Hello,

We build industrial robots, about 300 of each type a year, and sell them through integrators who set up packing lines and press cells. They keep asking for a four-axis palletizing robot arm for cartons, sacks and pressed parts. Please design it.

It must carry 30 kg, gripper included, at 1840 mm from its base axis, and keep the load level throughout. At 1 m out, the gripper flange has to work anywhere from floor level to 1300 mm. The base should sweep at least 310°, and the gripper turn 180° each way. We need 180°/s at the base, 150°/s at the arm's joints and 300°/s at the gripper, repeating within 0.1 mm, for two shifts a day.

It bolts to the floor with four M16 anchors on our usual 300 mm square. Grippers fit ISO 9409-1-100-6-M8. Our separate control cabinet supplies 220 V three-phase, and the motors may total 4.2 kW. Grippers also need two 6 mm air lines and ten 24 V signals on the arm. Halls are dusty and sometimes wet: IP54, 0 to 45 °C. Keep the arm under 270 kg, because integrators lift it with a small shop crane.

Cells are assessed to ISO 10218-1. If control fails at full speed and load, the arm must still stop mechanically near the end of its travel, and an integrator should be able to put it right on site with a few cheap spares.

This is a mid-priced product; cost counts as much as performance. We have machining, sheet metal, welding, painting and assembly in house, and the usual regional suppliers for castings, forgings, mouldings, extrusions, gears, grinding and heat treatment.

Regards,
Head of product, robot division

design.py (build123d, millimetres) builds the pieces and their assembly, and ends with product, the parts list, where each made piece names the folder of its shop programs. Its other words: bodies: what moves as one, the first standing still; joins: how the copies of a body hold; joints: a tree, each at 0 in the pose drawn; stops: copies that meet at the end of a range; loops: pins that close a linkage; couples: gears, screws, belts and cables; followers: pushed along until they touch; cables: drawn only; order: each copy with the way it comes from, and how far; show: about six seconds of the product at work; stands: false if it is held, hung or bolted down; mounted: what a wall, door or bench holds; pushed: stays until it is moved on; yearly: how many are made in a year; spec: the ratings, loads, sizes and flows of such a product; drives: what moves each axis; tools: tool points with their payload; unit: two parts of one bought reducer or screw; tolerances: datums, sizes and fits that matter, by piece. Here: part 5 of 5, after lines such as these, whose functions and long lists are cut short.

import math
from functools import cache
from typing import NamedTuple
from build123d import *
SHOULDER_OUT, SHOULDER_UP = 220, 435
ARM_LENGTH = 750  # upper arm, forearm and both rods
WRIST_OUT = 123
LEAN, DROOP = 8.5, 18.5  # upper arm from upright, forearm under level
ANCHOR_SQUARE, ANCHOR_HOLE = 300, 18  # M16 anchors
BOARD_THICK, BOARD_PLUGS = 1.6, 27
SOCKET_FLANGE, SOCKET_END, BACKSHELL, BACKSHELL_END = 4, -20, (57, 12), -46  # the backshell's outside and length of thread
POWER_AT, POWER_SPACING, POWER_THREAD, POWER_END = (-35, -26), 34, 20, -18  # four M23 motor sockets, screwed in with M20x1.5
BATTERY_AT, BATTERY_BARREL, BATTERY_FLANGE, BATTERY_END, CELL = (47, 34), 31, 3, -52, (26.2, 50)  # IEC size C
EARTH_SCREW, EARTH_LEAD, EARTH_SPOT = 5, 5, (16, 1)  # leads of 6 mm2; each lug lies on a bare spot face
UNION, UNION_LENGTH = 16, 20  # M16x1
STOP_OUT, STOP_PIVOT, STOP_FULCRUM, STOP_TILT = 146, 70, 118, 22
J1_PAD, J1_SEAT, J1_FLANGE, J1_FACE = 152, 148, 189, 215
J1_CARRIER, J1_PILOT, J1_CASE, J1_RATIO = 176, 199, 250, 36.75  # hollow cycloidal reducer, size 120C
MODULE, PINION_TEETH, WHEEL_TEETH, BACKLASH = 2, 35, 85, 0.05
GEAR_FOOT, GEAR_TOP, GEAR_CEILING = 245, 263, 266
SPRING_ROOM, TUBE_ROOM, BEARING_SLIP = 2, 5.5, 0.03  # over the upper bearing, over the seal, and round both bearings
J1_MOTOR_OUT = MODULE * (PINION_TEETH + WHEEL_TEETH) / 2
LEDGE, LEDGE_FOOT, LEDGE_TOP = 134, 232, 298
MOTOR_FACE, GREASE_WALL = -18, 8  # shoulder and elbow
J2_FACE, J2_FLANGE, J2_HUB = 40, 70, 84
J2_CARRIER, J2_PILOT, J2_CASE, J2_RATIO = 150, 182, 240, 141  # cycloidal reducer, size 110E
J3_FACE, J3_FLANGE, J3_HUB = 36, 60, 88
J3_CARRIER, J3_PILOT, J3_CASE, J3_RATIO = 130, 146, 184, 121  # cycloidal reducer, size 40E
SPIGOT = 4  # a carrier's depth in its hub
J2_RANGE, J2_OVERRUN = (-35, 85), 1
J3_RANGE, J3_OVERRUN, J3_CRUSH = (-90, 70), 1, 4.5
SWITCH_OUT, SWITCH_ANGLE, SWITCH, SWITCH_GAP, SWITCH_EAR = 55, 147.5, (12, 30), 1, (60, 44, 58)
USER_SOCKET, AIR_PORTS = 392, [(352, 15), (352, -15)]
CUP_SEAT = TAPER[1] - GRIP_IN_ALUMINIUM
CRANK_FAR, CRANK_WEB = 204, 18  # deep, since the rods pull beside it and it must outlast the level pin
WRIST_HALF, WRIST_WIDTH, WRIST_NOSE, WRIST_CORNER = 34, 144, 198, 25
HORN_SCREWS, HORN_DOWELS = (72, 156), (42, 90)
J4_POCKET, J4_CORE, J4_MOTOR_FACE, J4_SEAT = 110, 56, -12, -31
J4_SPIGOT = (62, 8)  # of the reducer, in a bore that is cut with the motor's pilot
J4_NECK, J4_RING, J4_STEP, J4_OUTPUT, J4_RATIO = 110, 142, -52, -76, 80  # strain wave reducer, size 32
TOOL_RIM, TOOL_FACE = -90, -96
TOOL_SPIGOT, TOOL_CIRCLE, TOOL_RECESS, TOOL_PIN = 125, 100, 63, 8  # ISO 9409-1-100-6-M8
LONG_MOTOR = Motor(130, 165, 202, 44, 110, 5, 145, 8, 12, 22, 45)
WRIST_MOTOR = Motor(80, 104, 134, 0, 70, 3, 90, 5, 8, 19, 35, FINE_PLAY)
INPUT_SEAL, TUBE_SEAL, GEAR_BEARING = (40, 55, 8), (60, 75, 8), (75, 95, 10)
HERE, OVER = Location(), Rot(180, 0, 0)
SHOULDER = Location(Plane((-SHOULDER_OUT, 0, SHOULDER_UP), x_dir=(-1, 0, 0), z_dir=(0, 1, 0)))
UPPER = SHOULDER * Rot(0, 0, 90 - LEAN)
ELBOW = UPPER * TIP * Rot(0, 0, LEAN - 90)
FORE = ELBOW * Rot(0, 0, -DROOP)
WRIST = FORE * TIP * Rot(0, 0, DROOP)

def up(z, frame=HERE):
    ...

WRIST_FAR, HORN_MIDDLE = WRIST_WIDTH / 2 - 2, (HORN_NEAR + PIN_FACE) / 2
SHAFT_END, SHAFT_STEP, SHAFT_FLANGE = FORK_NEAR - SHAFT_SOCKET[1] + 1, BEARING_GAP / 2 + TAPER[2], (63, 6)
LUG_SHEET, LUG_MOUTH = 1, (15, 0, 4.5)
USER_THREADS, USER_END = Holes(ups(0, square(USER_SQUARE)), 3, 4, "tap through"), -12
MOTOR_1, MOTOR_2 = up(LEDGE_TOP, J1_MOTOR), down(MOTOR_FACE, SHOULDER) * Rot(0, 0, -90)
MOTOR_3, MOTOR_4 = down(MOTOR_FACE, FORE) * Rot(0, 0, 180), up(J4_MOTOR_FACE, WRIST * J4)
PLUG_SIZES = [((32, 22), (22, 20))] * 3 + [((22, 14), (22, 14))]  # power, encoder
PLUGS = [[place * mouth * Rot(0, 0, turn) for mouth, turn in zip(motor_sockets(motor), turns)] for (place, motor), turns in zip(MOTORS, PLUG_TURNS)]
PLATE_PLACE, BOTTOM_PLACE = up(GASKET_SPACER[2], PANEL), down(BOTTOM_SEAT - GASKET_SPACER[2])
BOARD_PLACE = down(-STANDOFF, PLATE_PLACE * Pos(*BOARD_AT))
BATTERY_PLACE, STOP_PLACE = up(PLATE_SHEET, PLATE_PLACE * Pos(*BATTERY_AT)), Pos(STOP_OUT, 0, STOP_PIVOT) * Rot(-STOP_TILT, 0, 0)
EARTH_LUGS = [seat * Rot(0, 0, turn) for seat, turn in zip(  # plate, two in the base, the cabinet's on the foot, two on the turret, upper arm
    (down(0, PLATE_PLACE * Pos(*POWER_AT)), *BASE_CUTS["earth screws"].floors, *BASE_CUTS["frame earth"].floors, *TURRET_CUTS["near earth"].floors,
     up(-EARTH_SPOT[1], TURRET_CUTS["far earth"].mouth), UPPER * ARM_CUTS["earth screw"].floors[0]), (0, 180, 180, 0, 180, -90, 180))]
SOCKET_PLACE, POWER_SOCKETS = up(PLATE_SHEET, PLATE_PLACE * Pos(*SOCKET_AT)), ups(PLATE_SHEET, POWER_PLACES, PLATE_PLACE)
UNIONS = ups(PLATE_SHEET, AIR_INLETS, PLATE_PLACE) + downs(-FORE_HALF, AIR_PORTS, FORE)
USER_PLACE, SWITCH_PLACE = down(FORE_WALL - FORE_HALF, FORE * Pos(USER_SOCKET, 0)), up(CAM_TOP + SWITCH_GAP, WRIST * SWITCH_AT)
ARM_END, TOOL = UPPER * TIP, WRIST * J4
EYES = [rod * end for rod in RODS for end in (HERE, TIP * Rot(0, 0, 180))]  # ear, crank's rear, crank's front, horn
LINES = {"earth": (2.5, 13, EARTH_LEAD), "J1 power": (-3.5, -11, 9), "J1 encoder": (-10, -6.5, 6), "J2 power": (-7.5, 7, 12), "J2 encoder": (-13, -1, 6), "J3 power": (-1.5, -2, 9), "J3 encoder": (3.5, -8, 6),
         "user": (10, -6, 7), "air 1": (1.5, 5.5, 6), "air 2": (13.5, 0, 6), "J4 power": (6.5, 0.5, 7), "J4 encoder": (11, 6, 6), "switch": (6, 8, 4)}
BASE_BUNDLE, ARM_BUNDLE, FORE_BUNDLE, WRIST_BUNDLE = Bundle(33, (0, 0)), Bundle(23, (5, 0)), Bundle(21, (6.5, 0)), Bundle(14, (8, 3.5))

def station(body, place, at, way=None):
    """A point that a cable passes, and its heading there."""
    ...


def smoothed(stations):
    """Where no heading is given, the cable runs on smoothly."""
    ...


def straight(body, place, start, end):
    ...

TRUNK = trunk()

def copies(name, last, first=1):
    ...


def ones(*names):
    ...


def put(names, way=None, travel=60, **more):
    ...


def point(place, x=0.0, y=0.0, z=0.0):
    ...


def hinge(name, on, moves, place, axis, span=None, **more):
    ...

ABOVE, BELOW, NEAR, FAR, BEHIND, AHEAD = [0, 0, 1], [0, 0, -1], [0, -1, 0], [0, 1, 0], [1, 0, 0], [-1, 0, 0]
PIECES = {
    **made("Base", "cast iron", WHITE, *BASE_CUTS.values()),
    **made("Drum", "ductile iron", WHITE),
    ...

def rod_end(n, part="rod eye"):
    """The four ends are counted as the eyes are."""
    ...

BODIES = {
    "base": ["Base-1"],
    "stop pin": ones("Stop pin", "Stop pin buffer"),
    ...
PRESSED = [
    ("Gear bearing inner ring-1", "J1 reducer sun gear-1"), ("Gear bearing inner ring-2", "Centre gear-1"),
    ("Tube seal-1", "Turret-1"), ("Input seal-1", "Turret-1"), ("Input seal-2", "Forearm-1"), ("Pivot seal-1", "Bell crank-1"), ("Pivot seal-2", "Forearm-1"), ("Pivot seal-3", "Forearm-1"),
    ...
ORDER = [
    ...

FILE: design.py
    put(["Gasket-1", *copies("Gasket spacer", 8)], BEHIND, 10), put("@panel", BEHIND, 60), put(copies("Plate screw", 8), BEHIND, 20),
    put(["Bottom gasket-1", *copies("Gasket spacer", 16, 9)], BELOW, 15), put("Bottom cover-1", BELOW, 15), put(copies("Bottom screw", 8), BELOW, 20),
    put("Encoder battery-1", BEHIND, 60), put("Battery cap-1", BEHIND, 10),
]


# ---------------------------------------------------------------- the harness' lines
def cable(d, stations, finish):
    return {"d": d, "finish": finish, "through": [[body, [round(v, 2) for v in spot], [round(v, 3) for v in way]] for body, spot, way in smoothed(stations)]}


def into_plug(body, axis, signal):
    d, height = PLUG_SIZES[axis][signal]
    return [station(body, PLUGS[axis][signal], (d / 2 + 5 + lead, 0, height / 2), (-1, 0, 0)) for lead in (3, 0)]


def at_lug(body, k, way):
    """Way 1 leaves the lug, and -1 enters it."""
    return station(body, EARTH_LUGS[k - 1], LUG_MOUTH, (way, 0, 0))


def from_panel(name):
    """From its socket, its union or its lug to the trunk."""
    x, y, _ = LINES[name]
    if name == "earth":
        return [at_lug("base", 3, 1), station("base", HERE, (206, -30, 78), (0.3, -1, -0.2))]
    if "air" in name:
        return [station("base", UNIONS[int(name[-1]) - 1], (0, 0, -UNION_LENGTH), (0, 0, -1)), station("base", HERE, (228, -30 + y, 96 + x), (-0.7, -1, -0.7))]
    if "power" in name:
        return [station("base", POWER_SOCKETS[int(name[1]) - 1], (0, 0, POWER_END), (0, 0, -1))]
    return [*straight("base", SOCKET_PLACE * Pos(y, x), SOCKET_END, BACKSHELL_END), station("base", HERE, (216 + y, -14, 72 + 0.6 * x), (-0.1, -1, 0))]


def on(body, place, *spots):
    return [station(body, place, at) for at in spots]


# the last bundle that a line runs in, and its way from there
BRANCHES = {
    "earth": (BASE_BUNDLE, [at_lug("turret", 5, -1)]),
    "J1 power": (BASE_BUNDLE, on("turret", HERE, (52, -8, 408)) + into_plug("turret", 0, 0)),
    "J1 encoder": (BASE_BUNDLE, on("turret", HERE, (34, -10, 420), (60, -40, 500)) + into_plug("turret", 0, 1)),
    "J2 power": (BASE_BUNDLE, on("turret", HERE, (-40, -22, 404), (-104, -92, 476)) + into_plug("turret", 1, 0)),
    "J2 encoder": (BASE_BUNDLE, on("turret", HERE, (-46, -24, 385), (-96, -120, 430), (-134, -218, 490)) + into_plug("turret", 1, 1)),
    "J3 power": (ARM_BUNDLE, on("forearm", FORE, (-104, 62, -14)) + into_plug("forearm", 2, 0)),
    "J3 encoder": (ARM_BUNDLE, on("forearm", FORE, (-108, 56, -10), (-96, 66, -120)) + into_plug("forearm", 2, 1)),
    "user": (FORE_BUNDLE, [station("forearm", FORE, (USER_SOCKET - 28, 16, 12), (1, -0.6, 0)), station("forearm", USER_PLACE, (0, 0, USER_END), (0, 0, 1))]),
    **{f"air {k}": (FORE_BUNDLE, [station("forearm", FORE, (x - 24, y + 14, 12), (1, -0.7, 0)), station("forearm", union, (0, 0, -UNION_LENGTH), (0, 0, 1))])
       for k, ((x, y), union) in enumerate(zip(AIR_PORTS, UNIONS[2:]), 1)},
    **{f"J4 {kind}": (WRIST_BUNDLE, [station("wrist", WRIST, (136, 30 + 14 * signal, 86)), station("wrist", WRIST, (166, 46 + 40 * signal, 86), (1, 0.3 + 0.6 * signal, -0.3)),
                                     station("wrist", WRIST, (185, 52 + 54 * signal, 56), (0, 0, -1)), *into_plug("wrist", 3, signal)]) for signal, kind in enumerate(("power", "encoder"))},
    "switch": (WRIST_BUNDLE, [station("wrist", WRIST, (112, 34, 84), (0, 1, 0)), station("wrist", WRIST, (86, 54, 78), (-1, 0, 0)), station("wrist", WRIST, (-20, 36, 92), (-1, -0.6, 0)),
                              station("wrist", SWITCH_PLACE, (0, 0, SWITCH[1]), (0, 0, -1))]),
}


def line(name):
    (x, y, d), (last, branch) = LINES[name], BRANCHES[name]
    along = [station(body, frame, (x, y, 0), (0, 0, 1)) for bundle, body, frame in TRUNK if bundle.d >= last.d]
    return cable(d, from_panel(name) + along + branch, "green rubber" if name == "earth" else "#3a3a3c rubber" if last is BASE_BUNDLE else "#c9cbcd rubber")

EARTH_STRAP = cable(EARTH_LEAD, [at_lug("turret", 6, 1), station("turret", HERE, (-14, 90, 392), (0, 1, 0)), station("turret", HERE, (-66, 200, 395)),  # tied to the shoulder's bow
                                 station("upper arm", UPPER, (-35, 22, 215), (1, -0.3, -0.4)), at_lug("upper arm", 7, -1)], "green rubber")
PANEL_LEADS = [
    *[cable(1.6, [station("base", BATTERY_PLACE, (-4, 4 * y, BATTERY_END), (0, 0, -1)), station("base", BATTERY_PLACE, (-22, 2 * y, BATTERY_END - 10), (-1, 0, 0)),
                  station("base", BOARD_PLACE, (BOARD_PLUGS, y, 8), (0, 0, -1))], finish) for y, finish in ((1.25, "red rubber"), (-1.25, "black rubber"))],
    cable(4, [station("base", BOARD_PLACE, (-BOARD_PLUGS, 0, 8), (0, 0, 1)), station("base", PLATE_PLACE, (-5, 10, -62)), *straight("base", SOCKET_PLACE, BACKSHELL_END, SOCKET_END)], "black rubber"),
    cable(EARTH_LEAD, [at_lug("base", 1, 1), station("base", PLATE_PLACE, (-2, -26, -26), (0, 0, -1)), station("base", HERE, (214, -44, 108), (-1, -0.6, 0)), at_lug("base", 2, -1)], "green rubber"),
]

ELBOW_NOW = DROOP - LEAN
product = {
    "name": "Four-axis palletizing robot arm, 30 kg, 1840 mm",
    "yearly": 300,
    "pieces": PIECES,
    "bodies": BODIES,
    "joins": [[a, b, "press"] for a, b in PRESSED] + [[f"Circlip-{k}", rod_end(k), "snap"] for k in range(1, 5)],
    "joints": [
        hinge("J1", "base", "turret", up(J1_FLANGE), ABOVE, [-175, 175]),
        hinge("stop pin", "base", "stop pin", STOP_PLACE, BEHIND, [0, 2 * STOP_TILT]),
        hinge("J2", "turret", "upper arm", up(J2_FLANGE, SHOULDER), NEAR, [end - LEAN for end in J2_RANGE]),
        hinge("J3", "upper arm", "forearm", up(J3_FLANGE, ELBOW), NEAR, [end - ELBOW_NOW for end in J3_RANGE]),
        hinge("wrist pivot", "forearm", "wrist", WRIST, NEAR),
        hinge("J4", "wrist", "flange", up(J4_STEP, TOOL), ABOVE, [-360, 360]),
        hinge("crank pivot", "upper arm", "crank", up(CRANK_FAR, ELBOW), NEAR),
        hinge("rear rod pivot", "turret", "rear rod", EYES[0], NEAR),
        hinge("front rod pivot", "crank", "front rod", EYES[2], NEAR),
        hinge("centre gear", "turret", "centre gear", up(GEAR_CEILING), ABOVE),
        hinge("J1 rotor", "turret", "J1 rotor", MOTOR_1, ABOVE),
        hinge("J2 rotor", "turret", "J2 rotor", MOTOR_2, NEAR),
        hinge("J3 rotor", "forearm", "J3 rotor", MOTOR_3, NEAR),
        hinge("J4 rotor", "wrist", "J4 rotor", MOTOR_4, ABOVE),
    ],
    "stops": [{"joint": "stop pin", "at": at, "between": ones("Stop pin", "Base")} for at in (0, 2 * STOP_TILT)],
    "followers": [{"joint": "stop pin", "between": ones("Stop pin buffer", "Drum"), "pushed": True}],
    "loops": [{"between": ["rear rod", "crank"], "at": point(EYES[1]), "axis": NEAR}, {"between": ["front rod", "wrist"], "at": point(EYES[3]), "axis": NEAR}],
    "couples": [
        # the input gears and the sun gear come with their reducers, and are drawn without teeth
        {"follows": "centre gear", "drive": "J1", "ratio": -J1_RATIO, "between": ones("J1 reducer sun gear", "J1 reducer carrier"), "unit": True},
        {"follows": "J1 rotor", "drive": "centre gear", "ratio": -WHEEL_TEETH / PINION_TEETH, "between": ones("J1 pinion", "Centre gear")},
        {"follows": "J2 rotor", "drive": "J2", "ratio": J2_RATIO, "between": ones("J2 reducer input gear", "J2 reducer carrier"), "unit": True},
        {"follows": "J3 rotor", "drive": "J3", "ratio": -J3_RATIO, "between": ones("J3 reducer input gear", "J3 reducer carrier"), "unit": True},
        {"follows": "J4 rotor", "drive": "J4", "ratio": -J4_RATIO, "between": ones("J4 reducer wave generator", "J4 reducer flexspline"), "unit": True},
    ],
    "drives": [{"joint": axis, "by": ones(f"{axis} motor stator", f"{axis} motor rotor"), "rated": rated, "peak": peak, "speed": speed, "brake": True}
               for axis, rated, peak, speed in (("J1", 590, 1650, 200), ("J2", 1078, 2695, 175), ("J3", 412, 1029, 175), ("J4", 72, 215, 360))],
    "tools": [{"on": "Tool flange-1", "at": point(TOOL, z=TOOL_FACE), "payload_kg": 30}],
    # The cabinet is left out. Its mains breaker, four drives with overload trips, brake relays and two-channel stop circuit end at the base's sockets;
    # the stop buttons on cabinet and pendant take the drives' torque away and drop the brakes.
    # Motor rail: 220 V three-phase from each drive, by a socket of 30 A and a torsion cable for each motor (U, V, W, earth and a brake pair of 0.5 mm2):
    #   J2 12 A (30 A peak) on 4 mm2, in contacts for 2.5 to 4 mm2; in contacts for 0.35 to 2.5 mm2, J1 7.5 A (21 A) and J3 5 A (15 A) on 1.5 mm2,
    #   J4 2.6 A (7.8 A) on 0.75 mm2, and the brake pairs. The signal socket's cores are of 0.25 to 0.5 mm2.
    # Brake rail: 24 V from the cabinet, one relay a brake; 0.8 A for each large brake and 0.35 A for J4, on the pair in the motor's cable.
    # Encoder rail: 5 V, 0.15 A from each drive's encoder input, by the signal socket and one screened cable a motor (supply, data, battery).
    # Stop rail: 24 V, 0.05 A from the stop circuit, by the signal socket and a lead of four cores to the wrist's limit switch.
    # Tool rail: 24 V, 2 A and ten signals from the cabinet's inputs and outputs, by the signal socket and the user cable to the forearm's socket;
    #   two hoses of 6 mm bring air from the unions on the socket plate to those on the forearm.
    # Back-up rail: 3.6 V, 0.4 mA while the cabinet is off, from the battery through the battery board to the battery pairs at the signal socket.
    # Earth: 6 mm2 from the cabinet to the screw on the foot; from the base to the socket plate, through the first axis to the turret, and by a strap
    #   over the shoulder to the upper arm. Each motor has its own earth core, which also earths forearm and wrist by the motors' bare flanges.
    "cables": [line(name) for name in LINES] + PANEL_LEADS + [EARTH_STRAP],
    "order": ORDER,
    "show": [
        {"move": {"J1": -45, "J2": 25, "J3": -5}, "seconds": 1.2},
        {"move": {"J2": 42, "J3": -8}, "seconds": 0.7},
        {"move": {"J2": 5, "J3": -15}, "seconds": 0.9},
        {"move": {"J1": 135, "J4": -180}, "seconds": 1.6},
        {"move": {"J2": 48, "J3": -45}, "seconds": 0.9},
        {"move": {"J1": 0, "J2": 0, "J3": 0, "J4": 0}, "seconds": 1.4},
    ],
    "tolerances": {
        "Base": {"general": "ISO 2768-mK", "datums": [[ANCHOR_SQUARE / 2 - 20, ANCHOR_SQUARE / 2, 0], [J1_CARRIER / 2, 0, J1_SEAT + 2]],
                 "features": [{"at": [J1_CARRIER / 2, 0, J1_SEAT + 2], "size": "H8"}]},
        "Turret": {"general": "ISO 2768-mK", "datums": [[J1_CASE / 2 - 8, 0, J1_FACE], [J1_PILOT / 2, 0, J1_FACE + 5], [-SHOULDER_OUT, J2_FACE - 8, SHOULDER_UP + J2_PILOT / 2]],
                   "features": [{"at": [J1_PILOT / 2, 0, J1_FACE + 5], "size": "H8"},
                                {"at": [-SHOULDER_OUT, J2_FACE - 8, SHOULDER_UP + J2_PILOT / 2], "size": "H8"},
                                {"at": [-SHOULDER_OUT, MOTOR_FACE + 3, SHOULDER_UP], "d": LONG_MOTOR.pilot, "size": "H8", "position": 0.07},  # to the reducer's pilot, the third datum
                                {"at": [0, 0, GEAR_CEILING + 5], "d": GEAR_BEARING[1] + BEARING_SLIP, "size": "H7", "position": 0.04},
                                {"at": [0, -J1_MOTOR_OUT, LEDGE_TOP - 3], "d": LONG_MOTOR.pilot, "size": "H8", "position": 0.06}]},
        "Forearm": {"general": "ISO 2768-mK", "datums": [[J3_PILOT / 2 + 3, 0, J3_FACE], [J3_PILOT / 2, 0, J3_FACE - 10], [ARM_LENGTH, CUP_SEAT / 2, SHAFT_STEP - 8]],
                    "features": [{"at": [0, 0, J3_FACE - 10], "d": J3_PILOT, "size": "H8"}, {"at": [0, 0, MOTOR_FACE + 3], "d": LONG_MOTOR.pilot, "size": "H8", "position": 0.11},
                                 *[{"at": [ARM_LENGTH, 0, side * (SHAFT_STEP - 8)], "d": CUP_SEAT, "size": "H7", "position": 0.08} for side in (1, -1)]]},
        "Upper arm": {"general": "ISO 2768-mK", "datums": [[0, J2_CARRIER / 2 - 4, J2_HUB + SPIGOT], [0, J2_CARRIER / 2, J2_HUB + 2]],
                      "features": [{"at": [0, J2_CARRIER / 2, J2_HUB + 2], "size": "H7"}, {"at": [ARM_LENGTH, J3_CARRIER / 2, J3_HUB + 2], "size": "H7", "position": 0.25}]},
        "Tool flange": {"general": "ISO 2768-mK", "datums": [[0, TOOL_CIRCLE / 2 - 10, TOOL_FACE], [TOOL_RECESS / 2, 0, TOOL_FACE + 4]],
                        "features": [{"at": [TOOL_RECESS / 2, 0, TOOL_FACE + 4], "size": "H7"}, {"at": [TOOL_CIRCLE / 2, 0, TOOL_FACE + 4], "size": "H7", "position": 0.05}]},
        "Wrist": {"features": [*[{"at": [x, WRIST_HALF - 5, HORN_MIDDLE], "size": "H7", "position": 0.02} for x in HORN_DOWELS],
                               *[{"at": [WRIST_OUT, y, 0], "d": d, "size": "H6", "position": 0.02} for y, d in ((J4_MOTOR_FACE - 2, WRIST_MOTOR.pilot), (J4_SEAT + 5, J4_SPIGOT[0]))]]},
        "Horn": {"features": [{"at": [x, WRIST_HALF + 5, HORN_MIDDLE], "size": "H7", "position": 0.02} for x in HORN_DOWELS]},
    },
    "stands": False,
    "mounted": ["Base-1"],
    "spec": {"grams": 240000, "watts": 4200, "volts": 220, "ip": 54, "celsius": [0, 45], "mates": [["Tool flange-1", "PCD 100"], ["Base-1", "holes 300"]]},
}
